**Background**

We sell toys under our own brand, online only. We want a battery toy robot that drums and dances when it is switched on, for children of about three and up. It will be a low-priced gift. It travels by parcel, so a limb that arrives broken, or a toy that stops when a child grabs it, comes back to us as a return.

The maker is a plastic toy factory that moulds its own parts and assembles them by hand. It wants side slides kept to a few of its moulds, and no step on the line that needs adjustment by a skilled worker.

**Goals**

- Switched on, the robot plays a tune, lights up, beats its drum with alternate hands and dances on its own legs, with the feet visibly spreading and closing.
- Each hand beats about 100 times a minute.
- A child may hold a leg, or lift an arm, in mid-dance without breaking anything.
- It runs for 3 hours on one set of household alkaline cells.

**Constraints**

- Volume: 200,000 a year.
- Size: at most 220 mm high, 150 mm wide and 140 mm deep, in any position of the dance.
- Mass: under 400 g with cells.
- Supply: 4.5 V, about 2 W while running.
- Strength, with the body held and each load kept on for 10 s: a 90 N pull on a foot, an arm or a drumstick, and 10 N sideways on a hand or a foot. Nothing may come off.
- The cells sit behind a cover that opens only with a tool, and its fastener must stay with the cover. A cell put in backwards must do no harm.
- Use is indoors, on tables and hard floors.

# The design

## What the dance and the child ask for

At the 400 g limit one leg lifts 3.9 N. With a crank throw of 3.5 mm that is 14 mN·m. Feet dragging on the floor and the rocking body bring it to an estimated 19 to 38 mN·m. Each foot stands 7 mm further out than the dance needs, as room for a finger, which adds up to 3.9 N × 7 mm × 3.5 / 26.5 = 3.6 mN·m. That makes about 42 mN·m at most, still to be tested.

The child is the harder load. The ankle stands well outside the hip, so a pull on a foot also swings the leg. Lift and swing together move the foot by up to 5.0 mm per radian of the crank's turn, so 90 N puts 90 N × 5.0 mm = 450 mN·m on the crank. A 90 N pull along a drumstick acts 55 mm from the arm's root, which makes 5.0 N·m.

For 3 hours at 2 W the cells give 0.45 A × 3 h = 1.35 Ah.

## One motor or several, and where the cells go

| Choice | Taken | Weighed | Why it loses |
|---|---|---|---|
| Drive | one motor for arms and legs | one motor each | a second motor and driver, and sensors to keep drum and dance in step |
| Cells | three AA | three AAA | about 1 Ah at this drain, short of 1.35 Ah |
| Place of the cells | upright in the back | in the head | 69 g would sit 62 mm higher on a body that rocks 5° |
| Leg guide | 26.5 mm above the crank | 26.5 mm below it | the ankle would be only 14.5 mm below the guide and move 4 mm, not 19 mm |
| Arm drive | cam and push rod | a link pinned at both ends | a lifted arm would force the crank |

The body splits into front and rear shells at one vertical seam. The cell bay fills the rear and a flat gearbox stands ahead of it, 0.4 mm from the bay's inner wall. The motor sits behind the chin, pointing back into the gearbox. Board, speaker and switch go in the head.

## From 9,000 rpm to 100 beats

Four spur stages of module 0.5 (10:30 three times, then 12:40) give 90:1, so 9,000 rpm becomes 100 rpm. Five meshes at 90% leave 0.8 mN·m × 90 × 0.59 = 42 mN·m for both cranks together. That only just matches the estimated 42; if the dance proves to need more, the motor must be a stronger one. A centre gear drives both crank gears 1:1. Two assembly pins through timing holes set the cranks half a turn apart.

## A held leg must slip, not strip

With the train held, 450 mN·m at the 10 mm pitch radius of the last wheel is 45 N on a 12-tooth pinion. Over a 2.5 mm face, with a form factor of 0.3, that is about 120 MPa, too much for nylon. So the last wheel is loose on its shaft, and a 7.7 N spring presses it onto a ridged dog. It slips at about 58 mN·m, which is 5.8 N on the tooth and 15 MPa. The slip torque depends on friction and must be tested. Near stall the motor gives several times its rated torque, so it clicks the clutch over before it stalls.

## Legs that spread and step from one eccentric

Each leg bar rides on a 12 mm eccentric, and its upper slot slides on a swivelling block. One turn swings the leg through 15° and lifts it 7 mm. Both legs spread together but lift in turn. The shoe tilts freely on a 3 mm steel pin, so the soles stay flat; its opening stops the tilt at about 18° each way.

When the feet close, the soles stay 14.3 mm apart. Play of about 1 mm at each foot still leaves 12 mm, room enough for a finger. With the ankles 7 mm further in, the soles would pass 0.7 mm apart. The shin's top also stays over 12 mm from the body all through the turn. A shin 7.4 mm taller would come within about 6 mm and could nip a finger, and the clutch would still let 58 / 3.5 = 17 N through at the eccentric in mid-stroke, and more near the stroke's end.

With the feet this far out, a 90 N pull on one loads the inner rail beside the leg's slot with 90 N × 28.5 / 26.5 = 97 N. The rail is 3.4 mm wide and spans 14.8 mm. Only the outer rail holds its upper end, so both sway, and the inner one takes about 0.74 of the 48.5 N that arrives there. Its root then sees (97 × 14.8 / 8 + 0.74 × 48.5 × 7.4) / 6.6 mm³ = 67 MPa. At 2.4 mm it would see about 109 MPa. Nylon that has taken up moisture yields at about 45 MPa, so the rail will stay bent. Before release the bar needs a wider rail or glass-filled nylon, and this sum done again.

## Arms that a child can lift

A cam ahead of each eccentric lifts a push rod by 3.45 mm under a 10 mm lever. The hand swings 20° and the stick's ball travels 22 mm. The arm falls by its own weight, so it can be lifted off its rod at any time. At the end of its fall the ball taps the drum. With the shoulder's journal centred it would stop 0.1 mm above, but the journal's 0.15 mm of play lets it sink 0.15 × 53 / 10 = 0.8 mm further. A drum 0.6 mm lower would leave 0.7 mm to cover, and the ball would hardly touch. The 0.7 mm now in hand is only 0.1 mm at the push rod, so whether both balls always land, and how loud the tap is, has to be tested. First the tolerances from cam to drum have to be added up, and the drum raised if they use up that 0.1 mm.

Each arm is two halves with a level seam. They run on as a 13.6 mm journal, trapped between the body shells. As a solid round the journal would see 5,000 / 247 mm³ = 20 MPa. Its pockets raise that to an estimated 26 MPa, with peaks near 50 MPa at single corners.

The stick turns freely in the hand on a trapped barrel, so it cannot be twisted off.

## Materials and tools at 200,000 a year

This volume pays for a mould for every plastic piece. Meshing gears, and links that slide on each other, pair acetal with nylon.

| Pieces | Material | Process | What it asks of the shape |
|---|---|---|---|
| Body shells, door, drum, arms, shins, shoes | white ABS | injection moulding | walls of mostly 1.5 to 1.8 mm, with draft |
| Soles, switch cap | blue ABS | injection moulding | screw wells in the tread; the cap's gate on its hidden flange |
| Visor, brow, crown and ear lenses | clear tinted ABS | injection moulding | relief inside visor, brow and crown to spread light |
| Drumstick halves | red polycarbonate | injection moulding | two like halves, bonded |
| Gear case, cover, strap, retaining plate | black acetal | injection moulding | the case's bearing holes formed in one core |
| Pinion, second, clutch and crank gears, eccentrics, hip blocks, levers | acetal | injection moulding | pin gates sunk 0.5 mm in running faces |
| First, third and centre gears, dog, leg bars, push rods | PA6 | injection moulding | as above |
| Crank and clutch shafts, ankle pins | steel C10C, nickelled | cold heading, knurled | collar or head as the stop |
| Cell contacts | brass, nickelled | stamping | barbs on the edges |
| Springs | spring steel | coiling | |
| Board | FR4 | etched, soldered | |

Side slides are needed for the drum shell, shin, shoe and crown lens.

Bought parts are the 130-size motor, speaker, slide switch, six LEDs, cells, plain pins, lead sleeves, plugs and sockets, the door's screw and insert, and 34 tapping screws.

## Cells, board and sixteen leads

Cheeks in the bay keep a reversed cell's flat end off the plus contact, and a MOSFET blocks reverse polarity as well. The door has a tab and one M2.5 screw. Its 1.8 mm neck is free in a 2.1 mm hole that the thread cannot fall through.

The switch carries only 1 mA, to the transistor that cuts the whole rail. A 0.75 A resettable fuse covers a stalled motor at about 1.7 A. Sixteen leads end in six keyed plugs on the board's back. Each hand lamp's leads pass through its shoulder 3 mm off the axis, so the 20° swing moves them only about 1 mm.

## Building and opening it

1. Build the clutch, cranks, legs and arms on the bench.
2. Fit motor and gears to the gear cover, close the case, then add hip blocks, legs, eccentrics, rods and retaining plate. Screw on the board.
3. Fit visor, brow lens and drum to the front shell, lay in the arms and screw in the mechanism. Lay in the ear and crown lenses.
4. Fit speaker, switch and contacts to the rear shell, plug in, and close it with six screws.
5. Fit cells and door.

No step needs adjustment. The board can be changed with only the back off.

## Against the brief

| Target | Verdict |
|---|---|
| 220 × 150 × 140 mm | met: 202 mm high with the feet closed, 145 mm wide with them spread, 125 mm deep |
| Under 400 g | about 335 g estimated, to be weighed |
| Tune, lights, drum, dance | tune and lights to be tested, as the board's circuit is not laid out here; dance to be tested, as the motor's 42 mN·m only just matches the estimated 42; drumming to be tested, as the balls reach the drum with only 0.7 mm in hand |
| 100 beats a minute | 9,000 / 90 = 100 at the motor's rated voltage and load; slower as the cells run down, by how much has to be measured over the 3 hours |
| 4.5 V, 2 W, 3 hours | 0.45 A estimated; running time to be tested |
| Held leg, lifted arm | to be tested: the clutch's torque, and the stop that a lifted arm meets 20° above level hands |
| 90 N on a stick or arm | to be tested once the corners of the journal's pockets are rounded; the journal relies on the load lasting only 10 s, and a pull from the side would bend the stick at about 18 N |
| 90 N on a foot | not ready to test: the 3.4 mm inner rail beside the leg's slot bends under the side load, at about 67 MPa, and will stay bent until the bar is made stronger |
| 10 N sideways | to be tested |
| Cell cover, reversed cell | met: the 2.5 mm thread cannot drop through the door's 2.1 mm hole, and the cheeks stop a reversed cell 0.95 mm short of the contact |
| Few slides, no adjustment | met: slides in four of 36 moulds, and no building step adjusts anything |
| Tables and hard floors | grip and drift of the hard ABS soles to be tested |
| Parcel handling | to be tested |
| Low price | not costed; moulds, parts and assembly have to be priced |

Weak spots that stay open:

- **Stick:** its 3.9 mm shaft bends at about 18 N across the ball (18 N × 20 mm / 5.8 mm³ = 62 MPa). A thicker one would look clumsy, but if the buyer's 90 N pull may also come from the side, it needs about 6.7 mm. The buyer has still to be asked.
- **Arm journal:** it would not carry its test load for long. The peaks near 50 MPa are above ABS's yield, so the pockets' corners must be rounded.

design.py (build123d, millimetres) builds the pieces and their assembly, and ends with product, the parts list, where each made piece names the folder of its shop programs. Its other words: bodies: what moves as one, the first standing still; joins: how the copies of a body hold; joints: a tree, each at 0 in the pose drawn; stops: copies that meet at the end of a range; loops: pins that close a linkage; couples: gears, screws, belts and cables; followers: pushed along until they touch; cables: drawn only; order: each copy with the way it comes from, and how far; show: about six seconds of the product at work; yearly: how many are made in a year; spec: the ratings, loads, sizes and flows of such a product; drives: what moves each axis; tools: tool points with their payload. Part 1 of 3:

FILE: design.py
"""Drumming and dancing toy robot: one motor beats two sticks, and spreads and lifts two legs."""

import functools
import math

from build123d import *


# Shells, lenses and mechanism are drawn lying on their backs: x across, y the height over the floor, z forward from the seam.
# The rear shell and its fittings have z backward. The robot's left is +x.
WALL, THIN_WALL, DRAFT, FINE_DRAFT, PLAY = 1.8, 1.5, 1.0, 0.6, 0.1
SCREW_D, PILOT_D, SCREW_HOLE_D, BOSS_D, WELL_D, TUBE_D, SEAT = 2.3, 1.9, 2.5, 4.6, 4.9, 7.3, 1.4  # tapping screws in bosses

# Helmet; heights from its centre
HEAD_H, HEAD_R, HEAD_FLOOR, HEAD_EDGE_R = 146, 45, -33.6, 4
CREST_R, JAW_R, CHIN_R, CHIN_RIB_R = 47, 46.2, 47.6, 48.7
CREST = [(24.6, 22.6, 6), (43, 46.4, 3), (43, 56, 3)]
JAW_W, JAW_TOP, NAPE_TOP = 77.2, -2, -10
CHIN_W, CHIN_TOP, CHIN_BOTTOM, CHIN_RIB_W = 29.5, -20, -34.2, 4.8
VISOR = [(20.5, 12.5, 8), (28, 17, 0.6), (34.9, 10.2, 1), (34.9, 1.6, 1), (33, -0.2, 1), (32, -15.3, 10)]
VISOR_R, VISOR_T, VISOR_LEDGE, VISOR_FOOT = 45.1, 1.6, 1.6, 25.4
FACET_W, FACET_L, FACET_H, REED_W = 2.4, 3.8, 0.3, 1.2  # diamonds inside the visor, and reeds inside brow and crown, spread the lamps' light
LEDGE = [(7, 13.9), (19, 13.9), (27.2, 18.3), (34.6, 10.6), (34.7, 0.8), (32.6, -8), (29, -14.2), (22, -16.5), (8, -16.5)]  # behind the visor
VISOR_SCREWS, VISOR_SEAT = (8.2, -11), 36
BROW = [(17, 22, 0.6), (15.4, 27.8, 1.6), (6, 28.7, 40)]
TEMPLE = [(24.7, 26.6, 0.4), (28.8, 31.9, 0.6), (26.7, 34.4, 0.6), (24, 31.4, 0.6)]
BROW_BAND = [(21.5, 24.9, 1), (25.8, 29.6, 1), (25.8, 32, 0.6), (23, 32, 1), (20, 30.8, 1)]
BROW_R, BROW_BACK_R, BROW_FOOT = 46.1, 43.9, 12.5
CROWN_R, CROWN_W, CROWN_END_W, CROWN_REACH, CROWN_SILL = 47.2, 41.5, 32, 30.2, 35
EYE_D, EYE_HOLE_D, EYE_T, EYE_H = 5.4, 2.8, 1.8, 47.3
EAR = [(38, 18), (48.2, 14.2), (49.3, 10.4)]  # along the ear's axis, radius
EAR_TIP, EAR_LENS_FOOT = 52, 43
EAR_WINDOW = [(42.6, 4.8), (45.9, 4.8), (45.9, 12.9), (42.6, 14.2)]

# Torso
TORSO_H, TORSO_W, TORSO_BELOW, TORSO_ABOVE, TORSO_FULL = 81, 70, 32, 50, 2.6
CHEST_DEPTH, CHEST_FULL, BACK_DEPTH, BACK_FULL = 27, 2.6, 25, 3
BREASTPLATE = [(6, 53, 2), (25.5, 68.5, 25), (32.4, 91, 35), (29.6, 105.5, 4), (26.2, 108.2, 0.8), (18, 100, 20), (6.5, 95.8, 20)]
COLLAR = [(7, 94.2, 20), (20, 98.8, 20), (27.6, 109.4, 0.6), (26.2, 110.2, 0.6), (17.6, 101.4, 20), (6.5, 97.4, 20)]
PLATE_RISE, COLLAR_RISE = 1, 2
BELLY_RIB, BELLY_RIB_W = ((10.8, 66), (14.6, 68.8)), 2.4
FLANK_SLOTS = [(30.2, 74, 2.6, 3.6, -16), (28.1, 68.4, 2.6, 3.4, -26), (25.3, 63.4, 2.2, 2.4, -36)]  # x, height, width, length, lean
SHOULDER_H, SHOULDER_X, SHOULDER_R = 102.5, 34.4, 8.8
JOURNAL_D, JOURNAL_PLAY, BEARING_RIB_X, PAD_T = 13.6, 0.15, 27.65, 1.9
LEG_SLOT = [(12.5, 45), (38, 45), (38, 69.8), (26, 69.8), (12.5, 57)]
SHELL_SCREWS = [(31.5, 167, 7), (29, 123, 7), (28.6, 85, 3)]  # x, height, how far ahead of the seam the halves meet
LIP_T, LIP_H = 0.85, 1.2

# Drum
DRUM_AHEAD, DRUM_BOTTOM, DRUM_H = 54, 64, 28.3
DRUM_TOP_D, DRUM_FOOT_D, DRUM_RIM_D, DRUM_BEAD_D, DRUM_RIM_H = 47.6, 42.8, 51, 44.8, 4.4
NECK_W, NECK_TOP, NECK_BOTTOM, NECK_SEAT = 37, 87, 67.6, 23.2
DRUM_SCREW_X, DRUM_SCREW_H = 11, 79

# Arms and sticks; along the shoulder axis from the arm's root, and ahead of it
ARM_ROOT, ARM_PITCH = SHOULDER_X + 0.3, 2
ARM_R, WRIST_R, ELBOW_R, ELBOW_TURN = 8.2, 7, 12, 97
FOREARM, HAND_D = 42, 24
STICK_TURN, STICK_L, STICK_D, BALL_D, FLARE_D, FLARE_AT, FLUTES = 14, 32.2, 3.9, 13.2, 10.4, 21.6, 8
ELBOW_WALL, PLUG_D, PLUG_T, LEAD_WAY_W = 2.3, 10, 6, 3.2  # the lever's plug fills the arm's journal
TONGUE_SCREW, TONGUE_T, WRIST_LAMP = (7.4, 1.6), 3, 31
HAND_SCREW = (2.4, -6.9)  # along and across the stick, on the wrist's side of its barrel: it keeps the hand shut on the stick
HAND_RIB_T, BARREL_D, BARREL_END = 1.5, 6.2, 9.9  # the stick turns freely in the hand, so it can't be twisted off

# Legs and shoes
HIP_X, HIP_H, ANKLE_X, ANKLE_H, KNEE_UP, SHIN_LEAN = 17.05, 96.5, 49, 29, 18, 13  # closed feet leave room for a finger between the soles
LEG_Z, LEG_T, LEG_W, THIGH_W, LEG_GAP = 4.75, 3.5, 9, 12, 0.6
SHIN_W, SHIN_D, SHIN_R, SHIN_BELOW, SHIN_TOP, SHIN_SLANT = 18.4, 17, 7.5, 6, 18.2, 27  # the top stays 12 mm from the body
TANG_W, TANG_L, PINCH = 7.4, 14, 0.04  # the bar's end is pressed between the shin's ribs, down to its shoulders
SOLE_W, SOLE_TOE, SOLE_HEEL, SOLE_H, SOLE_FLOOR, SOLE_RIM, SOLE_FULL = 46.5, 35, 27, 5.2, 1.8, 2.3, 2.3
WELT_H, WELT_W, SHOE_H, SHOE_FULL = 4.6, 1.2, 30.6, 2.4
LACES = [((-7.4, -23.8), (0, -25.7), (7.4, -23.8)), ((-7.2, -13), (0, -17), (7.2, -18.9)), ((7.2, -13), (0, -16.5), (-7.2, -17.8))]  # each an arc, seen from above
LACE_W, LACE_RISE, TOE_CAP_RISE = 2.3, 1.7, 0.35
INSTEP, INSTEP_RISE = [(3.4, -27.6, 12), (9.3, -25, 1.5), (9.3, -6)], 0.6  # the raised panel under the laces
ANKLE_PIN_D, ANKLE_PIN_L, ANKLE_HEAD_D, ANKLE_HEAD_L, ANKLE_TILT = 3, 22.6, 4.2, 3, 17.8
SOLE_SCREWS, SOLE_POST_H = (-21, 15), 14

# Gear train: 10:30, 10:30, 10:30 and 12:40 give 90:1
MODULE, BACKLASH, PINION_SHIFT = 0.5, 0.1, 0.3
LONGER_TIPS = 0.05  # on the last stage, which has the most play: it keeps a contact ratio of 1.1
PINION_TEETH, WHEEL_TEETH, LAST_PINION_TEETH, CRANK_TEETH = 10, 30, 12, 40
CRANK_H, THROW, ECCENTRIC_D = 70, 3.5, 12
CLUTCH_H = CRANK_H + math.sqrt((MODULE * CRANK_TEETH) ** 2 - HIP_X**2)
GEAR_STEP = MODULE * (PINION_TEETH + WHEEL_TEETH) / 2
THIRD_H = CLUTCH_H + MODULE * (LAST_PINION_TEETH + CRANK_TEETH) / 2
GEAR_HS = [THIRD_H + 2 * GEAR_STEP, THIRD_H + GEAR_STEP, THIRD_H]
MOTOR_H = THIRD_H + 3 * GEAR_STEP
LEVELS = [(-9.1, -7.1), (-6.8, -4.8), (-4.5, -2.5), (-1.6, 0.9)]  # faces of the four wheels
HUB_D, SPACER_D, KEY_X, KEY_L = 5, 4.3, 0.35, 2.4  # a crank gear's hub ends in a half ring that keys its eccentric
TIMING_R, TIMING_D = 6, 1.6  # two pins through the cover and the crank gears set the cranks half a turn apart
CASE_BACK, CASE_WALL, COVER_BACK, COVER_FRONT, END_PLAY = -10.6, 1.2, 1.3, 2.7, 0.15
GATE_SINK = 0.5  # a pin gate in a face that runs lies in a pocket, so that its stub leaves the end play free
SLEEVE_GATE, DOG_GATE, CAM_GATE = (0, 1.48), (0, 2), (-3, 0)
GEAR_SHAFT_D, GEAR_SHAFT_L, GEAR_SHAFT_END, RUNNING, PRESS = 2, 16, -10.4, 0.2, 0.05
SHAFT_D, SHAFT_END, BEARING_L, COLLAR_D, COLLAR_T = 2.5, -10.7, 2.2, 3.8, 0.75
CRANKSHAFT_L, CLUTCH_SHAFT_L, HIP_PIN_L, HIP_PIN_END, OVERRUN = 24.2, 19, 14, -0.2, 0.4
DOG_D, DOG_TEETH, DOG_TOOTH_H, DOG_FRONT = 10, 6, 0.6, 5.6
CLUTCH_SPRING = dict(wire=0.6, outer=7.6, active_coils=3, free_length=11.5, fitted_length=5.5)
CASE_SCREWS, CASE_SEAT = [(0, 65.5), (-12.6, 108), (12.6, 108), (0, 131.5)], -4.6
MOUNTS, MOUNT_Z = [(0, 57), (-17.5, 114.6), (17.5, 114.6)], 9
PLATE_SCREWS, PLATE_Z, PLATE_T = [(0, 71.4), (-5.5, 98.5), (5.5, 98.5)], 11.2, 1.4
MOTOR_W, MOTOR_T, MOTOR_L, MOTOR_SHAFT_L, STRAP_SCREW_X, STRAP_W, MOTOR_BOSS_D = 20.1, 15.1, 25, 9.5, 14.6, 12, 6.15  # 130-size motor

# Cams, push rods and levers: each hand lifts 20 degrees and drops to just over the drum, onto which the shoulder's play lets the ball sink
CAM_BASE_R, CAM_NOSE_R, CAM_OFFSET = 4.6, 5.5, 2.55
FLANGE_D, FLANGE_Z, CAM_Z = 20, 6.7, 7.7  # a flange between eccentric and cam backs the rod's foot all round
ROD_Z, ROD_T, ROD_W, GUIDE_T = CAM_Z + 0.2, 3, 10.4, 2.2
LEVER_L, LEVER_X, LEVER_T, KNOB_D, KNOB_L = 10, 23.8, 3, 5, 3.2
LEVER_NOSE_R, LEVER_TAIL_R, LEVER_FLANK, ARM_STOP = 12.7, 10.7, 7, 20  # an arm raised by hand leaves its rod, and the lever's tail meets the rear shell
KNOB_BACK, KNOB_LIFT = 8.1, 17  # over its whole lift the knob stays this far ahead of the seam, clear of the leg bar's top, which leans forward by its play
KNOB_H = SHOULDER_H + LEVER_L * math.sin(math.radians(ARM_PITCH))
BLOCK_W, BLOCK_L, BLOCK_BACK = 5, 7, COVER_FRONT + 0.2

# Battery bay for three IEC LR6 (AA) cells, 14.5 x 50.5 at most
CELL_D, CELL_L, CELL_PITCH = 14.3, 50.3, 15
BAY_W, BAY_BOTTOM, BAY_TOP, BAY_FLOOR, BAY_RIM = 45.4, 57.1, 111.7, 12.4, 27.1
CONTACT_T, CONTACT_H, CONTACT_OUT, CONTACT_GAP, TAG_W, TAG_L = 0.5, 12.6, 22.2, 1.4, 2, 5.4
TAG_X = CONTACT_OUT - TAG_W / 2
BARB, BITE, SEAT_H, CHEEK_H, CHEEK_T = 0.3, 0.1, 3, 3.8, 0.95  # a cheek under each plus pole keeps a reversed cell's flat end off the contact
CELLS = [(1, -CELL_PITCH), (-1, 0), (1, CELL_PITCH)]  # the end that its plus pole faces, and its place across the bay
CONTACT_FACE = 0.15 + CONTACT_T  # from the end wall at the rim
CONTACT_SPRING = dict(wire=0.5, outer=5.6, active_coils=2, free_length=6, fitted_length=round(BAY_TOP - BAY_BOTTOM - 2 * CONTACT_FACE - CELL_L, 2))  # 7 N
DOOR_T, DOOR_TAB_W, DOOR_SCREW_H, DOOR_CUP_D, DOOR_SEAT = 1.6, 8, 53.6, 7.2, BAY_RIM - 2
DOOR_SCREW_D, DOOR_SCREW_L, DOOR_THREAD_L, DOOR_NECK_D, DOOR_HOLE_D = 2.5, 9, 3.7, 1.8, 2.1  # captive: its neck is free in a hole smaller than its thread
INSERT_D, INSERT_L, INSERT_TOP = 3.5, 4, DOOR_SEAT - DOOR_THREAD_L

# Switch, speaker, board and lamps
SWITCH_H, SWITCH_Z, SWITCH_SCREW_X, SWITCH_TRAVEL, SWITCH_FLOOR = 128, 33, 7.5, 3, 40
SWITCH_SCREW_D, SWITCH_HOLE_D, SWITCH_PILOT_D = 2, 2.2, 1.65  # slide switch SS12F15: two 2.2 mm holes, 15 mm apart
SPEAKER_H, SPEAKER_D, SPEAKER_Z = 152, 27, 35.5
BOARD_W, BOARD_L, BOARD_R, BOARD_T, BOARD_H, BOARD_SCREW_HOLE_D = 40, 28, 2, 1.2, 150, 2.7
BOARD_Z = CASE_SEAT - BOARD_T  # screwed on from behind, so it is changed with only the back off
BOARD_SCREWS, EYE_LAMPS, LEAD_PITCH = [(-8, -10), (8, -10)], [(-14, -2.5), (14, -2.5)], 2.54
LUG_REACH, LUG_RIB_T, LUG_RIB_PITCH = 5, 1.2, 6  # ribs on the cover's two lugs take the push of a plug into the board
# Keyed sockets on the board's back: x and y of the middle of the pins, ways, pitch
SOCKETS = {
    "back": (-11.6, 10.5, 6, 2), "motor": (0.9, 10.5, 2, 2.5), "crown": (8.6, 10.5, 2, 2), "drum": (15.6, 10.5, 2, 2),
    "right hand": (-15.6, -10.5, 2, 2), "left hand": (15.6, -10.5, 2, 2),
}
JST = {2: (3.9, 4.5, 6, 0.75), 2.5: (4.9, 5.75, 7, 1)}  # series PH and XH by pitch: length beyond the pins, depth, height, hole in the board
PLUG_PROUD, WIRE_D, POWER_WIRE_D, SLEEVE_D, SLEEVE_L = 2, 0.8, 1, 3, 14
LEAD_CLIPS, CLIP_Z = [(20.6, 88), (19.8, 106)], 8.6  # on the back of the bay's floor


def sin(degrees):
    return math.sin(math.radians(degrees))


def cos(degrees):
    return math.cos(math.radians(degrees))


def outline(corners, mirrored=False, grow=0):
    """A face through corners (x, y) or (x, y, radius); mirrored: they are its right half."""
    if mirrored:
        corners = [*corners, *[(-c[0], *c[1:]) for c in corners[::-1]]]
    points = [Vector(*c[:2]) for c in corners]
    if sum(a.cross(b).Z for a, b in zip(points, points[1:] + points[:1])) < 0:
        corners, points = corners[::-1], points[::-1]
    ends, edges = [], []
    for k, here in enumerate(points):
        come, go = (here - points[k - 1]).normalized(), (points[(k + 1) % len(points)] - here).normalized()
        turn = math.atan2(come.cross(go).Z, come.dot(go))
        here += (come + go).normalized().cross(Vector(0, 0, 1)) * (grow / math.cos(turn / 2))
        radius = max(corners[k][2] + math.copysign(1, turn) * grow, 0.4) if len(corners[k]) > 2 else 0
        reach = radius * abs(math.tan(turn / 2))
        ends.append((here - come * reach, here + go * reach, come))
    for k, (start, end, come) in enumerate(ends):
        edges.append(Edge.make_line(ends[k - 1][1], start))
        if (end - start).length > 1e-6:
            edges.append(Edge.make_tangent_arc(start, come, end))
    return Face(Wire(edges))


def rectangle(x0, x1, y0, y1, radius=0, grow=0):
    return outline([(x, y, radius) if radius else (x, y) for x, y in ((x0, y0), (x1, y0), (x1, y1), (x0, y1))], grow=grow)


def stadium(a, b, width):
    """A round-ended slot between two centres."""
    a, b = Vector(*a), Vector(*b)
    with BuildSketch() as slot:
        with Locations((a + b) / 2):
            SlotCenterToCenter((b - a).length, width, rotation=math.degrees(math.atan2((b - a).Y, (b - a).X)))
    return slot.face()


def prism(shape, wide, narrow, draft=DRAFT):
    """The face, true at z = wide, drawn in by the draft toward z = narrow."""
    face, way = shape.faces()[0], Vector(0, 0, abs(narrow - wide))
    face = face if face.normal_at().Z > 0 else -face
    solid = Solid.extrude_taper(face, way, draft) if draft else Solid.extrude(face, way)
    return Pos(0, 0, wide) * (solid if narrow > wide else solid.mirror(Plane.XY))


def post(x, y, d, tip, root, draft=FINE_DRAFT):
    """A boss or hole along z: d across at its tip, growing by the draft toward its root."""
    at, length = Plane((x, y, tip), x_dir=(1, 0, 0), z_dir=(0, 0, root - tip)), abs(root - tip)
    return Solid.make_cone(d / 2, d / 2 + length * sin(draft) / cos(draft), length, at) if draft else Solid.make_cylinder(d / 2, length, at)


def bore(x, y, d, mouth, end, lead=0.3):
    """A straight hole along z with a lead-in at its mouth."""
    way = math.copysign(1, end - mouth)
    return Pos(x, y, 0) * turned([(0, mouth - way * 0.5), (d / 2 + lead, mouth - way * 0.5), (d / 2 + lead, mouth), (d / 2, mouth + way * lead), (d / 2, end), (0, end)])


def pilot(x, y, mouth, end, d=PILOT_D, lead=0.3):
    """A tapping screw's hole along z, with a lead-in, drawn in by the draft."""
    way, r = math.copysign(1, end - mouth), d / 2
    floor_r = r - abs(end - mouth) * sin(FINE_DRAFT)
    return Pos(x, y, 0) * turned([(0, mouth - way * 0.5), (r + lead, mouth - way * 0.5), (r + lead, mouth), (r, mouth + way * lead), (floor_r, end), (0, end)])


def turned(profile, angle=360):
    """A body about z from corners (radius, z) or (radius, z, fillet)."""
    return Solid.revolve(Plane.XZ * outline(profile), angle, Axis.Z)


def both(shape):
    return [shape, shape.mirror(Plane.YZ)]


def oval(width, below, above, full, grow=0, size=1.0, z=0):
    """A closed curve round the origin; full: 2 an ellipse, more toward a square."""
    points = []
    for k in range(32):
        c, s = cos(k * 360 / 32 + 90), sin(k * 360 / 32 + 90)
        reach = size * (abs(c) ** full + abs(s) ** full) ** (-1 / full)
        points.append(Vector((width / 2 + grow) * c * reach, ((above if s > 0 else below) + grow) * s * reach, z))
    return Wire([Edge.make_spline(points, periodic=True, parameters=list(range(33)))])


def pod(width, below, above, full, depth, crown, grow=0, past=0):
    """A smooth dome on an oval, lofted along z with draft at its rim; past: it runs on below z = 0."""
    sections = []
    for k in range(12):
        c, s = cos(k * 7.5), sin(k * 7.5)
        reach = (c**crown + s**crown) ** (-1 / crown)
        z = (depth + grow) * s * reach - past * (k == 0)
        sections.append(oval(width, below, above, full, grow, c * reach * (1 - 2 * sin(DRAFT) * z / width), z))
    return Solid.make_loft(sections)


def dome(radius, past=0):
    """Half a ball about the helmet's centre; past: it runs on below the seam."""
    with BuildPart() as half:
        with BuildSketch(Plane.YZ):
            with BuildLine():
                CenterArc((0, 0), radius, 90, 90)
                Polyline((-radius, 0), *([(-radius, -past)] if past else []), (0, -past), (0, radius))
            make_face()
        revolve(axis=Axis.Z)
    return Pos(0, HEAD_H) * half.solid()


def on_head(shape):
    return Pos(0, HEAD_H) * shape


def patch(radius, shape, edge=0, past=0, draft=DRAFT):
    """The part of a dome that lies behind an outline, its outer edge rounded."""
    with BuildPart() as part:
        add(dome(radius, past))
        add(prism(on_head(shape), -past - 0.5, radius + 1, draft), mode=Mode.INTERSECT)
        if edge:
            fillet([e for e in part.faces().filter_by(GeomType.SPHERE).edges() if e.center().Z > 1 and not (abs(e.center().X) < 1e-6 and abs((e @ 0).X) < 1e-6)], edge)
    return part.solid()


# ---------------------------------------------------------------- shells


def torso(front, grow=0, past=0):
    depth, crown = (CHEST_DEPTH, CHEST_FULL) if front else (BACK_DEPTH, BACK_FULL)
    return Pos(0, TORSO_H) * pod(TORSO_W, TORSO_BELOW, TORSO_ABOVE, TORSO_FULL, depth, crown, grow, past)


def chest_patch(corners, grow, inset=0):
    sections = [Pos(0, 0, z) * outline(corners, True, more - inset).outer_wire() for z, more in ((6, 0.4), (31, 0))]
    return torso(True, grow) & Solid.make_loft(sections, ruled=True)


def helmet(front, inset=0):
    """Dome, crest and jaw guard: the outside, or the room that lies one wall within it."""
    past, floor = (2 if inset else 0), HEAD_FLOOR + inset
    jaw_top = (JAW_TOP if front else NAPE_TOP) - inset
    with BuildPart() as part:
        add(patch(HEAD_R - inset, rectangle(-60, 60, floor + 0.5, 60), HEAD_EDGE_R - inset / 2, past))
        add(patch(CREST_R - inset, outline(CREST, True, -inset * 0.9), 0 if inset else 1.7, past))
        jaw = patch(JAW_R - inset, rectangle(-60, 60, floor, 60), HEAD_EDGE_R - inset / 2, past)
        add(jaw & prism(on_head(rectangle(inset - JAW_W / 2, JAW_W / 2 - inset, -50, jaw_top, 2)), -3, 50))
    return part.solid()


def about_ear(profile, whole=False):
    """A body about the left ear's axis from corners (x, radius)."""
    return on_head(Solid.revolve(Rot(-90 * whole, 0, 0) * outline(profile), 360 if whole else 180, Axis.X))


def ear(inset=0, whole=False):
    (x0, r0), (x1, r1), (x2, r2) = EAR
    return about_ear([(x0, 0), (x0, r0 - inset * 1.07), (x1 - inset * 0.7, r1 - inset * 0.8, 1.6 - inset / 2), (x2 - inset, r2 - inset * 0.2), (x2 - inset, 0)], whole)


def ear_windows(grow=0, inward=0):
    (x0, y0), (x1, _), (_, y1), (_, y2) = EAR_WINDOW
    window = [(x0 - inward, y0), (x1, y0), (x1, y1), (x0 - inward, y2 + inward * (y2 - y1) / (x1 - x0))]
    corners = [[(x, side * y, 0.5) for x, y in window] for side in (1, -1)]
    return [prism(on_head(outline(c, grow=grow)), 0, 18, FINE_DRAFT) for c in corners]


def about_shoulder(profile, whole=False):
    return Pos(0, SHOULDER_H - HEAD_H) * about_ear(profile, whole)


def crown_plan(grow=0):
    """The crown lens seen from above, as a flat face."""
    with BuildSketch() as plan:
        Circle(CROWN_REACH + grow)
        add(outline([(CROWN_END_W / 2 - 1.5, -34), (CROWN_W / 2, 0), (CROWN_END_W / 2 - 1.5, 34)], True, grow), mode=Mode.INTERSECT)
        fillet([v for v in plan.vertices() if 10 < abs(v.Y) and abs(v.X) > 10], 2)
    return plan.face()


def skin(front):
    """Head and torso of one half, solid."""
    with BuildPart() as part:
        add(helmet(front))
        add(torso(front))
        add(both(ear()))
        add(both(about_shoulder([(24, 0), (24, SHOULDER_R + 0.4), (SHOULDER_X - 0.2, SHOULDER_R, 0.6), (SHOULDER_X, 2), (SHOULDER_X, 0)])))
    return part.solid()


def room(front):
    """The hollow of one half."""
    with BuildPart() as part:
        add(helmet(front, WALL))
        add(torso(front, -WALL, 2))
        add(both(ear(THIN_WALL, True)))
    return part.solid()


def about_lever(radius):
    """The room that a lever sweeps, out to a radius."""
    return about_shoulder([(LEVER_X - 1, 0), (LEVER_X - 1, radius + JOURNAL_PLAY), (LEVER_X + LEVER_T, radius + JOURNAL_PLAY), (LEVER_X + LEVER_T, 0)], True)


def seam_ribs(front):
    """At each shoulder a rib that holds the arm in, and a pad that bears the lever's rim; the sill under the crown lens."""
    low, ledge = SHOULDER_H - 12 if front else SHELL_SCREWS[2][1] + 1, SHOULDER_H - LEVER_FLANK + 0.15
    ribs = [prism(rectangle(BEARING_RIB_X - 0.85, BEARING_RIB_X + 0.85, low, SHOULDER_H + 12), 22, 0, FINE_DRAFT)]
    pad = lambda y0, y1, z: prism(rectangle(LEVER_X - 0.1, LEVER_X + PAD_T + 0.1, y0, y1), 22, z, FINE_DRAFT)
    if front:
        ribs.append(pad(SHOULDER_H - 7, SHOULDER_H + 7, LEVER_L + 1.4) - about_lever(LEVER_NOSE_R))
    else:
        ribs += [pad(low, SHOULDER_H + 7.5, 8.2) - about_lever(LEVER_TAIL_R), pad(low, ledge, 4)]
        ribs.append(prism(rectangle(LEVER_X + 1, BEARING_RIB_X, ledge - 2.2, ledge), 22, 4, FINE_DRAFT))  # stops the lever's tail
    sill = prism(on_head(rectangle(-6, 6, CROWN_SILL - 1.5, CROWN_SILL + 0.05)), 36, CROWN_REACH - 4.5, FINE_DRAFT)
    return [*[s for rib in ribs for s in both(rib)], sill]


def seam_openings():
    """What the two halves close round: ear lenses, shoulder journals and crown lens."""
    ear_hole = about_ear([(45, 0), (45, EAR[2][1] + PLAY), (51, EAR[2][1] + PLAY), (51, 0)], True)
    ear_lights = [w & ear(-0.4) for w in ear_windows()]
    journal = about_shoulder([(26.3, 0), (26.3, JOURNAL_D / 2 + JOURNAL_PLAY), (36, JOURNAL_D / 2 + JOURNAL_PLAY), (36, 0)], True)
    crown = on_head(Rot(-90, 0, 0) * prism(crown_plan(PLAY), CROWN_SILL, 50, 0)) & dome(CREST_R + 0.6, 2)
    return [s for one in (ear_hole, journal, *ear_lights) for s in both(one)] + [crown]


def lip(outer, inner, z0, z1, ends=0):
    """Strips along the seam, between two depths under the skin: on the temples, the flanks and the crotch."""
    size = (TORSO_W, TORSO_BELOW, TORSO_ABOVE, TORSO_FULL)
    with BuildPart() as strips:
        with BuildSketch(Plane.XY.offset(z0)):
            with Locations((0, HEAD_H)):
                Circle(HEAD_R - outer)
                Circle(HEAD_R - inner, mode=Mode.SUBTRACT)
            add(Pos(0, TORSO_H) * Face(oval(*size, -outer), [oval(*size, -inner)]) & rectangle(-40, 40, 40, 95))
            stretches = [rectangle(-50, 50, HEAD_H + 18, HEAD_H + 28, grow=ends), rectangle(-50, 50, 70, 91, grow=ends), rectangle(-11, 11, 45, 56, grow=ends)]
            add(stretches[0] + stretches[1:], mode=Mode.INTERSECT)
        extrude(amount=z1 - z0)
    return strips.solids()


def shell_screws():
    return [(side * x, y, z) for x, y, z in SHELL_SCREWS for side in (1, -1)]


def neck_outline(grow=0):
    """The D-shaped neck between drum and chest."""
    return outline([(7, NECK_BOTTOM, 12), (NECK_W / 2 - 0.8, NECK_BOTTOM + 7, 12), (NECK_W / 2, NECK_TOP, 2)], True, grow)


def visor_outline(grow=0):
    return on_head(outline(VISOR, True, grow))


def visor_ledge(radius):
    """Its sides point at the helmet's centre, so that the mould's core has no knife edge."""
    rays = [Vector(x, y) / math.sqrt(radius**2 - x**2 - y**2) for x, y in LEDGE]
    sections = [Pos(0, HEAD_H, z) * outline([(ray.X * z, ray.Y * z) for ray in rays], True).outer_wire() for z in (14, 46)]
    return Solid.make_loft(sections, ruled=True) - dome(radius)


def brow_windows(grow=0):
    temple = prism(on_head(outline(TEMPLE, grow=grow)), 6, 36, FINE_DRAFT)
    return [prism(on_head(outline(BROW, True, grow)), 26, 44, FINE_DRAFT), *both(temple)]


@functools.cache
def front_skin():
    with BuildPart() as part:
        add(skin(True))
        add(patch(CHIN_R, rectangle(-CHIN_W / 2, CHIN_W / 2, CHIN_BOTTOM, CHIN_TOP + 0.4, 2), 0.5, draft=FINE_DRAFT))
        add(patch(CHIN_RIB_R, rectangle(-CHIN_RIB_W / 2, CHIN_RIB_W / 2, CHIN_BOTTOM - 0.6, CHIN_TOP - 0.6, 2), 0.9, draft=FINE_DRAFT))
        add(chest_patch(BREASTPLATE, PLATE_RISE))
        add(chest_patch(COLLAR, COLLAR_RISE))
        add(both(torso(True, COLLAR_RISE) & prism(stadium(*BELLY_RIB, BELLY_RIB_W + 0.2), 18, 31)))
    return part.solid()


@functools.cache
def front_room():
    floor_r = VISOR_R - VISOR_T
    with BuildPart() as part:
        add(room(True))
        add(chest_patch(BREASTPLATE, PLATE_RISE - WALL, WALL))
        # Ledge behind the visor, its opening and its two screw lugs
        add(visor_ledge(floor_r - WALL), mode=Mode.SUBTRACT)
        add(patch(floor_r + 0.5, outline(VISOR, True, 0.5 - VISOR_LEDGE)))
        lugs = [prism(on_head(stadium((0, y), (0, y + math.copysign(3, y)), TUBE_D + 0.3)), 46, VISOR_SEAT - SEAT) for y in VISOR_SCREWS]
        # Drum seat with its lamp holder, bearing ribs, and bosses for the rear shell and the gearbox
        seat = [prism(neck_outline(WALL + 0.3), 30, NECK_SEAT - WALL), post(0, DRUM_SCREW_H, 7.4, NECK_SEAT - 4, NECK_SEAT)]
        bosses = [*shell_screws(), *[(x, y, MOUNT_Z) for x, y in MOUNTS]]
        add([*lugs, *seat, *seam_ribs(True), *[post(x, y, BOSS_D, z, 34) for x, y, z in bosses]], mode=Mode.SUBTRACT)
        add([pilot(x, y, z, z + (13 if y > 120 else 9)) for x, y, z in bosses])
        add([*seam_openings(), *[w & dome(CREST_R + 0.6) for w in brow_windows()], *both(prism(outline(LEG_SLOT), -1, LEG_Z + LEG_T / 2 + LEG_GAP))])
    return part.solid()


@functools.cache
def front_windows():
    slots = [prism(Pos(x, y) * Rot(0, 0, lean) * rectangle(-w / 2, w / 2, -l / 2, l / 2, 0.6), 24, 10, FINE_DRAFT) for x, y, w, l, lean in FLANK_SLOTS]
    with BuildPart() as part:
        add(prism(visor_outline(0.15), 48, 18, FINE_DRAFT) - dome(VISOR_R - VISOR_T))
        add([post(0, HEAD_H + y, WELL_D, VISOR_SEAT, 45) for y in VISOR_SCREWS])
        add([post(0, HEAD_H + y, SCREW_HOLE_D, VISOR_SEAT - SEAT - 0.5, VISOR_SEAT + 1, 0) for y in VISOR_SCREWS])
        add([s for slot in slots for s in both(slot)])
        add(prism(neck_outline(0.25), 31, NECK_SEAT))
        add([post(x, DRUM_SCREW_H, SCREW_HOLE_D, NECK_SEAT - WALL - 0.5, NECK_SEAT + 1, 0) for x in (DRUM_SCREW_X, -DRUM_SCREW_X)])
        add(post(0, DRUM_SCREW_H, 5.1, NECK_SEAT - 4.5, NECK_SEAT + 1))
    return part.solids()


def front_lip():
    return lip(WALL - LIP_T - 0.05, WALL - 0.05, -LIP_H, 0.3)


def make_front_shell():
    with BuildPart() as shell:
        add(front_skin())
        add(front_room(), mode=Mode.SUBTRACT)
        add(front_lip())
        add(front_windows(), mode=Mode.SUBTRACT)
    return shell.part


def bay_outline(grow=0, radius=0.6):
    return rectangle(-BAY_W / 2, BAY_W / 2, BAY_BOTTOM, BAY_TOP, radius, grow)


@functools.cache
def rear_skin():
    with BuildPart() as part:
        add(skin(False))
        add(prism(rectangle(-BAY_W / 2, BAY_W / 2, BAY_BOTTOM, BAY_TOP + 1, 0.6, WALL + 0.4), 4, BAY_RIM))
        add(prism(stadium((0, DOOR_SCREW_H), (0, DOOR_SCREW_H + 2), 6.6), 8, BAY_RIM))
    return part.solid()


@functools.cache
def rear_room():
    with BuildPart() as part:
        add(room(False))
        bay = prism(bay_outline(THIN_WALL + 0.1), 32, BAY_FLOOR - 1.4, FINE_DRAFT)
        tubes = [post(x, y, TUBE_D, -3, 34) for x, y, _ in shell_screws()]
        # Speaker ring with its step, switch pad and switch bosses
        ring = post(0, SPEAKER_H, SPEAKER_D + 2.8, SPEAKER_Z - 2.5, 46) - [post(0, SPEAKER_H, SPEAKER_D + 0.2, SPEAKER_Z, 30), post(0, SPEAKER_H, SPEAKER_D - 2, 47, 30)]
        pad = prism(stadium((-3, SWITCH_H), (3, SWITCH_H), 10.4), 46, SWITCH_FLOOR - 1.6)
        switch_bosses = [post(x, SWITCH_H, BOSS_D, SWITCH_Z, 46) for x in (SWITCH_SCREW_X, -SWITCH_SCREW_X)]
        webs = both(prism(rectangle(BAY_W / 2, SHELL_SCREWS[2][0], SHELL_SCREWS[2][1] - 2.2, SHELL_SCREWS[2][1] + 2.2), 30, BAY_FLOOR - 1, FINE_DRAFT))
        door_boss = post(0, DOOR_SCREW_H, INSERT_D + 2.6, INSERT_TOP - INSERT_L - 2.3, BAY_RIM)
        clips = [post(x + side * (POWER_WIRE_D / 2 + 0.7), y, 1.4, CLIP_Z - 1, BAY_FLOOR - 1) for x, y in LEAD_CLIPS for side in (1, -1)]
        add([bay, ring, pad, door_boss, *webs, *tubes, *switch_bosses, *clips, *seam_ribs(False)], mode=Mode.SUBTRACT)
        add([pilot(x, SWITCH_H, SWITCH_Z, SWITCH_Z + 6.4, SWITCH_PILOT_D) for x in (SWITCH_SCREW_X, -SWITCH_SCREW_X)])
        add(prism(rectangle(-DOOR_TAB_W / 2 - 0.4, DOOR_TAB_W / 2 + 0.4, BAY_TOP - 0.6, BAY_TOP + 3.2), 9, BAY_RIM + PLAY, FINE_DRAFT))  # slot for the door's tab
        add([*seam_openings(), *lip(WALL - LIP_T - 0.15, WALL + 0.6, -1, LIP_H + 0.2, 0.3)])
    return part.solid()


def rear_spigots():
    """What reaches over the seam: the screw tubes' ends, which take the front bosses, and lips that back the legs and close their slots to under 5 mm."""
    size, reach = (TORSO_W, TORSO_BELOW, TORSO_ABOVE, TORSO_FULL), LEG_Z - LEG_T / 2 - LEG_GAP
    wall = Pos(0, TORSO_H) * Face(oval(*size, -0.15), [oval(*size, 0.15 - WALL)])
    lips = both(prism(wall & outline(LEG_SLOT, grow=-0.3), -reach, 0.3, 0))
    return [*lips, *[post(x, y, TUBE_D - 0.2, -z - 1.5, 0.5) - post(x, y, WELL_D, -z, -z - 2) for x, y, z in shell_screws()]]


@functools.cache
def rear_windows():
    with BuildPart() as bay:
        add(prism(bay_outline(), BAY_RIM, BAY_FLOOR, FINE_DRAFT))
        add(prism(rectangle(-BAY_W / 2, BAY_W / 2, BAY_BOTTOM, BAY_TOP, 0.6), BAY_RIM, 40, 0))
        # Ribs between the cells; guides that hold the contacts against the end walls, and seats that their barbs bite into
        ribs = [prism(rectangle(x - 0.55, x + 0.55, BAY_BOTTOM + 6, BAY_TOP - 6), BAY_FLOOR - 1, BAY_FLOOR + 3) for x in (CELL_PITCH / 2, -CELL_PITCH / 2)]
        seat = lambda x0, x1: prism(rectangle(x0, x1, BAY_TOP - 1.2, BAY_TOP + 1), BAY_FLOOR - 1, BAY_FLOOR + SEAT_H, 0)
        cheek = lambda x0, x1: prism(rectangle(x0, x1, BAY_TOP - CONTACT_FACE - CHEEK_T, BAY_TOP - CONTACT_FACE + 0.04), BAY_FLOOR - 1, BAY_FLOOR + CHEEK_H, FINE_DRAFT)
        outer, half_rib = CONTACT_OUT + BARB - BITE, CONTACT_GAP / 2 - BARB + BITE
        seats = [(-24, -outer), (-CELL_PITCH / 2 - half_rib, -CELL_PITCH / 2 + half_rib), (outer, 24)]
        guides = [*[cheek(*span) for span in ((-24, -21), (-9.1, -5.9), (21, 24))], *[seat(*span) for span in seats]]
        tag_slot = prism(rectangle(-TAG_X - TAG_W / 2 - PLAY, -TAG_X + TAG_W / 2 + PLAY, BAY_TOP - 1.1, BAY_TOP - 0.1), BAY_FLOOR + 0.5, BAY_FLOOR - 1.9, 0)
        middle = (BAY_BOTTOM + BAY_TOP) / 2
        other_end = Axis((0, middle, 0), (0, 0, 1))
        add([tag_slot, tag_slot.rotate(other_end, 180)])
        keys = [cheek(x - 2, x + 2).rotate(other_end, 90 - 90 * end) for end, x in CELLS]
        add([*ribs, *keys, *guides, *[g.rotate(other_end, 180) for g in guides]], mode=Mode.SUBTRACT)
        # Plus and minus signs in the floor
        bars = [(x, middle + end * way * 17, 2.5, 0.5) for end, x in CELLS for way in (1, -1)] + [(x, middle + end * 17, 0.5, 2.5) for end, x in CELLS]
        add([prism(rectangle(x - a, x + a, y - b, y + b), BAY_FLOOR + 0.5, BAY_FLOOR - 0.25, 0) for x, y, a, b in bars])
    with BuildPart() as part:
        add(bay.part)
        add(prism(stadium((0, DOOR_SCREW_H), (0, BAY_BOTTOM + 1), DOOR_CUP_D + 0.4), BAY_RIM + 0.5, DOOR_SEAT, 0))
        add(post(0, DOOR_SCREW_H, INSERT_D + 0.6, INSERT_TOP, DOOR_SEAT + 0.5))  # takes the undone screw's thread
        add(pilot(0, DOOR_SCREW_H, INSERT_TOP, INSERT_TOP - INSERT_L - 1, INSERT_D, 0.2))
        add([post(x, y, WELL_D - 0.2, SEAT - z, 36) for x, y, z in shell_screws()])
        add([post(x, y, SCREW_HOLE_D, -z - 0.5, SEAT - z + 1, 0) for x, y, z in shell_screws()])
        add(prism(stadium((-2.2, SWITCH_H), (2.2, SWITCH_H), 7.2), 47, SWITCH_FLOOR, 3))
        add(prism(rectangle(-4.6, 4.6, SWITCH_H - 2.7, SWITCH_H + 2.7, 1), SWITCH_FLOOR + 0.5, SWITCH_FLOOR - 2.1, 0))
        add([prism(Pos(0, SPEAKER_H) * Rot(0, 0, 45 * k) * stadium((4.5, 0), (9.5, 0), 1.6), 46, 38, FINE_DRAFT) for k in range(8)])  # sound slots
    return part.solids()


def make_rear_shell():
    with BuildPart() as shell:
        add(rear_skin())
        add(rear_room(), mode=Mode.SUBTRACT)
        add(rear_spigots())
        add(rear_windows(), mode=Mode.SUBTRACT)
    return shell.part


def make_battery_door():
    with BuildPart() as door:
        with BuildSketch(Plane.XY.offset(BAY_RIM)):
            add(rectangle(-BAY_W / 2 - WALL, BAY_W / 2 + WALL, BAY_BOTTOM - WALL, BAY_TOP, 2))
            add(stadium((0, DOOR_SCREW_H), (0, DOOR_SCREW_H + 3), DOOR_CUP_D + 0.4))
        extrude(amount=DOOR_T)
        fillet(door.faces().sort_by(Axis.Z)[-1].edges(), 0.7)
        add(prism(rectangle(-DOOR_TAB_W / 2, DOOR_TAB_W / 2, BAY_TOP - 2.4, BAY_TOP + 2.4, 1), BAY_RIM, BAY_RIM - 1.4, 0))
        add([prism(stadium((x, BAY_BOTTOM + 3), (x, BAY_TOP - 4), 1.1), BAY_RIM, BAY_RIM - 2.5) for x in (CELL_PITCH / 2, -CELL_PITCH / 2)])
        # Two ribs over the lower contacts locate the door
        add(both(prism(stadium((6, BAY_BOTTOM + 0.9), (CELL_PITCH, BAY_BOTTOM + 0.9), 1.2), BAY_RIM, BAY_FLOOR + CONTACT_H + 0.2)))
        # A cup sinks the screw's head flush
        add(post(0, DOOR_SCREW_H, DOOR_CUP_D, DOOR_SEAT, BAY_RIM + 0.5))
        add(post(0, DOOR_SCREW_H, WELL_D + 0.1, DOOR_SEAT + DOOR_T, BAY_RIM + 3), mode=Mode.SUBTRACT)
        add(bore(0, DOOR_SCREW_H, DOOR_HOLE_D, DOOR_SEAT + DOOR_T, DOOR_SEAT - 1), mode=Mode.SUBTRACT)
    return door.part


# ---------------------------------------------------------------- lenses


def visor_facets():
    """Staggered low pyramids, clear of the ledge and the screw bosses."""
    inner, field, facets = VISOR_R - VISOR_T, outline(VISOR, True, -VISOR_LEDGE - 1.2), []
    base = outline([(FACET_W / 2, 0), (0, FACET_L / 2), (-FACET_W / 2, 0), (0, -FACET_L / 2)]).outer_wire()
    pyramid = Solid.make_loft([Pos(0, 0, 0.06) * base, Vertex(0, 0, -FACET_H)], ruled=True)
    for row in range(-8, 9):
        for column in range(-16, 16):
            turn, tilt = (math.degrees(arc / inner) for arc in ((column + row % 2 / 2) * FACET_W * 1.04, row * FACET_L / 2))
            place = Rot(0, turn, 0) * Rot(-tilt, 0, 0) * Pos(0, 0, inner)
            x, y, _ = place.position
            if field.is_inside((x, y, 0)) and all(math.hypot(x, y - screw) > TUBE_D / 2 + 2 for screw in VISOR_SCREWS):
                facets.append(on_head(place * pyramid))
    return facets


def make_visor():
    with BuildPart() as visor:
        add(prism(visor_outline(-0.05), 18, 48, FINE_DRAFT))
        add(dome(VISOR_R), mode=Mode.INTERSECT)
        add(dome(VISOR_R - VISOR_T), mode=Mode.SUBTRACT)
        split(bisect_by=Plane.XY.offset(VISOR_FOOT))
        add([post(0, HEAD_H + y, BOSS_D, VISOR_SEAT, 46) & dome(VISOR_R - 0.8) for y in VISOR_SCREWS])
        add([pilot(0, HEAD_H + y, VISOR_SEAT, math.sqrt((VISOR_R - VISOR_T) ** 2 - y**2) + 0.25) for y in VISOR_SCREWS], mode=Mode.SUBTRACT)
        add(visor_facets())
    return visor.part


def reeds(field, low, high):
    """Parallel strips along y within a face, as columns along z."""
    strips = [rectangle(k * FACET_W - REED_W / 2, k * FACET_W + REED_W / 2, -50, 50) & field for k in range(-6, 7)]
    return [prism(face, high, low, 0) for strip in strips if strip for face in strip.faces()]


def make_brow_lens():
    brow, *temples = brow_windows(-PLAY)
    with BuildPart() as lens:
        add(prism(on_head(outline(BROW_BAND, True)), 8, 44, FINE_DRAFT) & dome(CREST_R - WALL - 0.05))
        add(brow & dome(BROW_R))
        add([t & dome(CREST_R - PLAY) for t in temples])
        add(dome(BROW_BACK_R) - [on_head(reed) - dome(BROW_BACK_R - FACET_H) for reed in reeds(outline(BROW, True, -1), 26, 44)], mode=Mode.SUBTRACT)
        split(bisect_by=Plane.XY.offset(BROW_FOOT))
    return lens.part


def ball(radius):
    return Rot(0, 90, 0) * Solid.make_sphere(radius)


def crown_tabs():
    """They hook under the crest on both sides of the seam."""
    return [tab - ball(CREST_R - WALL - 1.4) for tab in both(prism(rectangle(CROWN_W / 2 - 3, CROWN_W / 2 + 1.8, -7, 7), CROWN_SILL, 48, 0))]


def eye_hole(reach):
    with BuildPart() as hole:
        with BuildSketch(Plane.XZ.offset(-reach)):
            with Locations((0, EYE_H)):
                Circle(EYE_HOLE_D / 2)
            split(bisect_by=Plane.XZ.offset(-EYE_H), keep=Keep.BOTTOM)
        extrude(amount=reach + 3)
    return hole.solid()


def make_crown_lens():
    """Drawn upright, about the helmet's centre."""
    inner, field = CROWN_R - VISOR_T, crown_plan(-4) - rectangle(-5.7, 5.7, -5.7, 5.7)
    with BuildPart() as lens:
        add(ball(CROWN_R))
        add(ball(inner) - [reed - ball(inner - FACET_H) for reed in reeds(field, CROWN_SILL, 50)], mode=Mode.SUBTRACT)
        add([tab & ball(inner + 0.5) for tab in crown_tabs()])
        add(prism(crown_plan(), CROWN_SILL, 50, 0), mode=Mode.INTERSECT)
        add([tab & ball(CREST_R - WALL - PLAY) for tab in crown_tabs()])
        # Hanging eye, and the lamp holder under it
        with BuildSketch(Plane.XZ):
            with Locations((0, EYE_H - 0.3)):
                Circle(EYE_D / 2)
            add(rectangle(-4, 4, 40, inner + 0.8), mode=Mode.SUBTRACT)
        extrude(amount=EYE_T / 2, both=True)
        add(eye_hole(3), mode=Mode.SUBTRACT)
        add(post(0, 0, 7.2, inner - 7.5, inner + 0.5))
        add(post(0, 0, 5.02, inner, inner - 8), mode=Mode.SUBTRACT)
    return lens.part


def make_ear_lens():
    rim_x, rim_r = EAR[2]
    with BuildPart() as lens:
        add(ear(THIN_WALL + PLAY, True))
        add([pad for w in ear_windows(-PLAY, 1) for one in [w & ear(0.15)] for pad in (one, one.mirror(Plane.XY))])
        with BuildSketch(Plane.XY):
            with BuildLine():
                Polyline((EAR_TIP, HEAD_H), (46, HEAD_H), (46, HEAD_H + rim_r), (rim_x + 0.2, HEAD_H + rim_r))
                TangentArc((EAR_TIP, HEAD_H), (rim_x + 0.2, HEAD_H + rim_r), tangent=(0, 1))
            make_face()
        revolve(axis=Axis((0, HEAD_H, 0), (1, 0, 0)))
        split(bisect_by=Plane.YZ.offset(EAR_LENS_FOOT))
        add(about_ear([(42, 0), (42, 13.4), (46.3, 11.5), (46.5, 9.1), (48.6, 9), (EAR_TIP - 1.4, 3, 12), (EAR_TIP - 1.4, 0)], True), mode=Mode.SUBTRACT)
    return lens.part


# ---------------------------------------------------------------- drum: upright, about the middle of its bottom

DRUM_WALL_TOP = DRUM_H - THIN_WALL
DRUM_SKIRT = DRUM_H - DRUM_RIM_H


def in_drum(shape):
    """Takes a feature from the chest's coordinates to the drum's."""
    return Pos(0, DRUM_AHEAD, -DRUM_BOTTOM) * Plane.XZ.location * shape


def drum_room():
    return turned([
        (0, THIN_WALL + 0.4), (DRUM_FOOT_D / 2 - THIN_WALL - 0.1, THIN_WALL + 0.4, 1), (DRUM_TOP_D / 2 - THIN_WALL, DRUM_SKIRT),
        (DRUM_TOP_D / 2 - THIN_WALL + 0.1, DRUM_WALL_TOP), (0, DRUM_WALL_TOP),
    ])


def make_drum_shell():
    foot, bead, top = DRUM_FOOT_D / 2, DRUM_BEAD_D / 2, DRUM_TOP_D / 2
    barrel = turned([(0, 0), (bead, 0, 1.3), (bead, 3.4, 1.2), (foot, 3.8), (top, DRUM_SKIRT), (top, DRUM_WALL_TOP), (0, DRUM_WALL_TOP)])
    bottom_draft = Plane.YZ * prism(outline([(0, -1), (0, 0.05), (30, 0.05 + 30 * sin(DRAFT)), (30, -1)]), -30, 30, 0)
    with BuildPart() as drum:
        add(in_drum(prism(neck_outline(0.4), DRUM_AHEAD - 8, NECK_SEAT)))
        add(in_drum(prism(neck_outline(-THIN_WALL + 0.1), NECK_SEAT - 1, DRUM_AHEAD - 7, FINE_DRAFT)), mode=Mode.SUBTRACT)
        add([in_drum(post(x, DRUM_SCREW_H, BOSS_D, NECK_SEAT, DRUM_AHEAD - 12)) for x in (DRUM_SCREW_X, -DRUM_SCREW_X)])
        add(barrel)
        add([bottom_draft, bottom_draft.mirror(Plane.XZ)], mode=Mode.SUBTRACT)
        add(drum_room(), mode=Mode.SUBTRACT)
        add([in_drum(pilot(x, DRUM_SCREW_H, NECK_SEAT, NECK_SEAT + 9)) for x in (DRUM_SCREW_X, -DRUM_SCREW_X)], mode=Mode.SUBTRACT)
        add(in_drum(post(0, DRUM_SCREW_H, 8, NECK_SEAT + 12, NECK_SEAT)), mode=Mode.SUBTRACT)  # lets the lamp shine in
    return drum.part


def make_drum_head():
    rim, seat = DRUM_RIM_D / 2, DRUM_TOP_D / 2 + 0.05
    with BuildPart() as head:
        with BuildSketch(Plane.XZ):
            add(outline([
                (0, DRUM_H), (rim, DRUM_H, 2.6), (rim, DRUM_SKIRT + 0.05, 1.2), (seat + 0.3, DRUM_SKIRT + 0.05), (seat, DRUM_SKIRT + 0.5),
                (seat, DRUM_WALL_TOP), (0, DRUM_WALL_TOP),
            ]))
        revolve(axis=Axis.Z)
    return head.part


# ---------------------------------------------------------------- arms: the left one, from its root on the shoulder axis; -y is ahead

ELBOW = Vector(ELBOW_R * sin(ELBOW_TURN), -ELBOW_R * (1 - cos(ELBOW_TURN)))
FOREARM_WAY = Vector(cos(ELBOW_TURN), -sin(ELBOW_TURN))
HAND = ELBOW + FOREARM_WAY * FOREARM
ARM_SCREWS = [Vector(TONGUE_SCREW[0], -TONGUE_SCREW[1]), HAND + Vector(HAND_SCREW).rotate(Axis.Z, 180 + STICK_TURN)]
ARM_SEATS = (TONGUE_T / 2 + SEAT, 2.8)
STICK_PLACE = Pos(HAND) * Rot(0, 0, 180 + STICK_TURN)
FOREARM_PLACE = Pos(ELBOW) * Rot(0, 0, -ELBOW_TURN)
JOURNAL_END = LEVER_X + LEVER_T - ARM_ROOT

def about_x(profile, angle=180):
    return Solid.revolve(outline(profile), angle, Axis.X)


def arm_body(inset=0):
    """The upper half of shoulder, elbow, forearm and ball hand."""
    hand, wrist, elbow = HAND_D / 2 - inset, WRIST_R - inset, ARM_R - inset * ELBOW_WALL / THIN_WALL
    with BuildPart() as arm:
        with BuildSketch(Plane.YZ):
            Circle(elbow)
            split(bisect_by=Plane.XZ, keep=Keep.BOTTOM)
        revolve(axis=Axis((0, -ELBOW_R, 0), (0, 0, -1)), revolution_arc=ELBOW_TURN)
        with BuildSketch(mode=Mode.PRIVATE) as forearm:
            with BuildLine():
                cuff = (FOREARM - math.sqrt(hand**2 - wrist**2), wrist)
                Polyline((FOREARM + hand, 0), (0, 0), (0, elbow), cuff)
                ThreePointArc(cuff, (FOREARM, hand), (FOREARM + hand, 0))
            make_face()
        add(FOREARM_PLACE * Solid.revolve(forearm.face(), 180, Axis.X))
    return arm.solid()


def drafted_end(x):
    """Cuts an arm half off inboard of x, with draft."""
    return Pos(x, 0) * Rot(0, FINE_DRAFT, 0) * prism(rectangle(-2, 0, -10, 10), 10, -1, 0)


def arm_half(upper):
    """Drawn open side down; the lower half is turned over at the end."""
    (x0, y0, _), (x1, y1, _) = ARM_SCREWS
    with BuildPart() as hollow:
        add(arm_body(THIN_WALL))
        root_wall = prism(rectangle(-2, ELBOW_WALL + 0.15, -10, 10), 10, -1, FINE_DRAFT)
        lamp_rib = FOREARM_PLACE * prism(rectangle(WRIST_LAMP - 0.75, WRIST_LAMP + 0.75, -9, 9), 10, -1, FINE_DRAFT)
        stick_rib = STICK_PLACE * prism(rectangle(-HAND_RIB_T / 2, HAND_RIB_T / 2, -HAND_D / 2, HAND_D / 2), HAND_D / 2, -1, FINE_DRAFT)
        if upper:
            posts = [post(x, y, BOSS_D, 1, HAND_D / 2) for x, y, _ in ARM_SCREWS]
        else:
            posts = [post(x0, y0, TUBE_D - 0.3, TONGUE_T / 2, 9), post(x1, y1, TUBE_D - 0.3, -1, HAND_D / 2)]
        add([root_wall, lamp_rib, stick_rib, *posts], mode=Mode.SUBTRACT)
    with BuildPart() as half:
        add(arm_body())
        add(drafted_end(0), mode=Mode.SUBTRACT)
        # The journal is of a piece with the arm
        add(about_x([(JOURNAL_END, 0), (JOURNAL_END, JOURNAL_D / 2), (1, JOURNAL_D / 2), (1, 0)]))
        add([hollow.part, drafted_end(JOURNAL_END + 0.05)], mode=Mode.SUBTRACT)
        add(arm_notches(upper), mode=Mode.SUBTRACT)
        if upper:
            add([post(x, y, BOSS_D - 0.1, -TONGUE_T / 2, 1.5) for x, y, _ in ARM_SCREWS])
            add([pilot(x, y, -TONGUE_T / 2, 6.5) for x, y, _ in ARM_SCREWS], mode=Mode.SUBTRACT)
        else:
            add([*arm_wells(), post(x1, y1, WELL_D - 0.2, TONGUE_T / 2, -1)], mode=Mode.SUBTRACT)
    return half.part


def lever_plug(x0, x1, grow=0):
    """Round with two flats, which carry the arm's torque."""
    with BuildPart() as plug:
        with BuildSketch(Plane.YZ.offset(x0)):
            Circle(PLUG_D / 2 + grow)
            Rectangle(2 * PLUG_D, PLUG_T + 2 * grow, mode=Mode.INTERSECT)
        extrude(amount=x1 - x0)
    return plug.solid()


def arm_notches(upper):
    """Seats for the lever's plug, the lamp and the stick, and in the upper half a way for the lamp's leads."""
    x0, x1 = JOURNAL_END - 1, ELBOW_WALL + 0.8
    lamp = FOREARM_PLACE * about_x([(WRIST_LAMP - 2, 0), (WRIST_LAMP - 2, 1.53), (WRIST_LAMP + 2, 1.53), (WRIST_LAMP + 2, 0)], 360)
    stick = STICK_PLACE * about_x([(-2, 0), (-2, STICK_D / 2 + PLAY), (HAND_D / 2 + 1, STICK_D / 2 + PLAY), (HAND_D / 2 + 1, 0)], 360)
    leads = prism(rectangle(x0, x1, -LEAD_WAY_W / 2, LEAD_WAY_W / 2), PLUG_T / 2 - 1, TONGUE_T / 2 + SLEEVE_D + PLAY, FINE_DRAFT)
    return [lever_plug(x0, x1, 0.02), lamp, stick, *[leads] * upper]


def arm_wells():
    return [post(p.X, p.Y, WELL_D - 0.3, z, 12) + post(p.X, p.Y, SCREW_HOLE_D, z - 1.8, z + 1, 0) for p, z in zip(ARM_SCREWS, ARM_SEATS)]


def make_left_arm_top():
    return arm_half(True)


def make_left_arm_bottom():
    with BuildPart() as half:
        add(arm_half(False))
        mirror(about=Plane.XY, mode=Mode.REPLACE)
    return half.part


def make_right_arm_top():
    with BuildPart() as half:
        add(make_left_arm_top())
        mirror(about=Plane.YZ, mode=Mode.REPLACE)
    return half.part


def make_right_arm_bottom():
    with BuildPart() as half:
        add(make_left_arm_bottom())
        mirror(about=Plane.YZ, mode=Mode.REPLACE)
    return half.part


def make_stick_half():  # two like halves make a stick with a hollow ball
    """Along x from the middle of the hand; its barrel lies between the hand's rib and wall."""
    tip, flare, shaft, barrel, rib = BALL_D / 2, FLARE_D / 2, STICK_D / 2, BARREL_D / 2, HAND_RIB_T / 2 + PLAY
    throat = (STICK_L - math.sqrt(tip**2 - 3**2), 3)
    with BuildPart() as half:
        with BuildSketch():
            with BuildLine():
                Polyline((STICK_L + tip, 0), (-rib - 0.5, 0), (-rib - 0.5, shaft), (rib, shaft), (rib + 0.05, barrel), (BARREL_END, barrel), (BARREL_END + 0.3, shaft))
                Polyline((BARREL_END + 0.3, shaft), (FLARE_AT - 1.8, shaft), (FLARE_AT - 0.8, flare - 0.9))
                ThreePointArc((FLARE_AT - 0.8, flare - 0.9), (FLARE_AT + 0.2, flare), (FLARE_AT + 1.2, flare - 0.45))
                Polyline((FLARE_AT + 1.2, flare - 0.45), (throat[0] - 1, 2.7), throat)
                ThreePointArc(throat, (STICK_L, tip), (STICK_L + tip, 0))
            make_face()
        revolve(axis=Axis.X, revolution_arc=180)
        flute = Solid.make_cone(1.5, 0.5, 5.6, Plane((FLARE_AT - 1.2, flare + 1.3, 0), z_dir=(cos(27), -sin(27), 0)))
        add([flute.rotate(Axis.X, k * 360 / FLUTES) for k in range(1, FLUTES // 2)], mode=Mode.SUBTRACT)
        add([Pos(STICK_L, 0, 0) * ball(tip - THIN_WALL), post(FLARE_AT + 1.2, 0, 2.4, 2.4, -1)], mode=Mode.SUBTRACT)
        # A peg and its hole locate the halves
        add(post(FLARE_AT + 0.4, 3, 1, -1, 0.5, 0))
        add(post(FLARE_AT + 0.4, -3, 1.1, 1.2, -1, 0), mode=Mode.SUBTRACT)
    return half.part
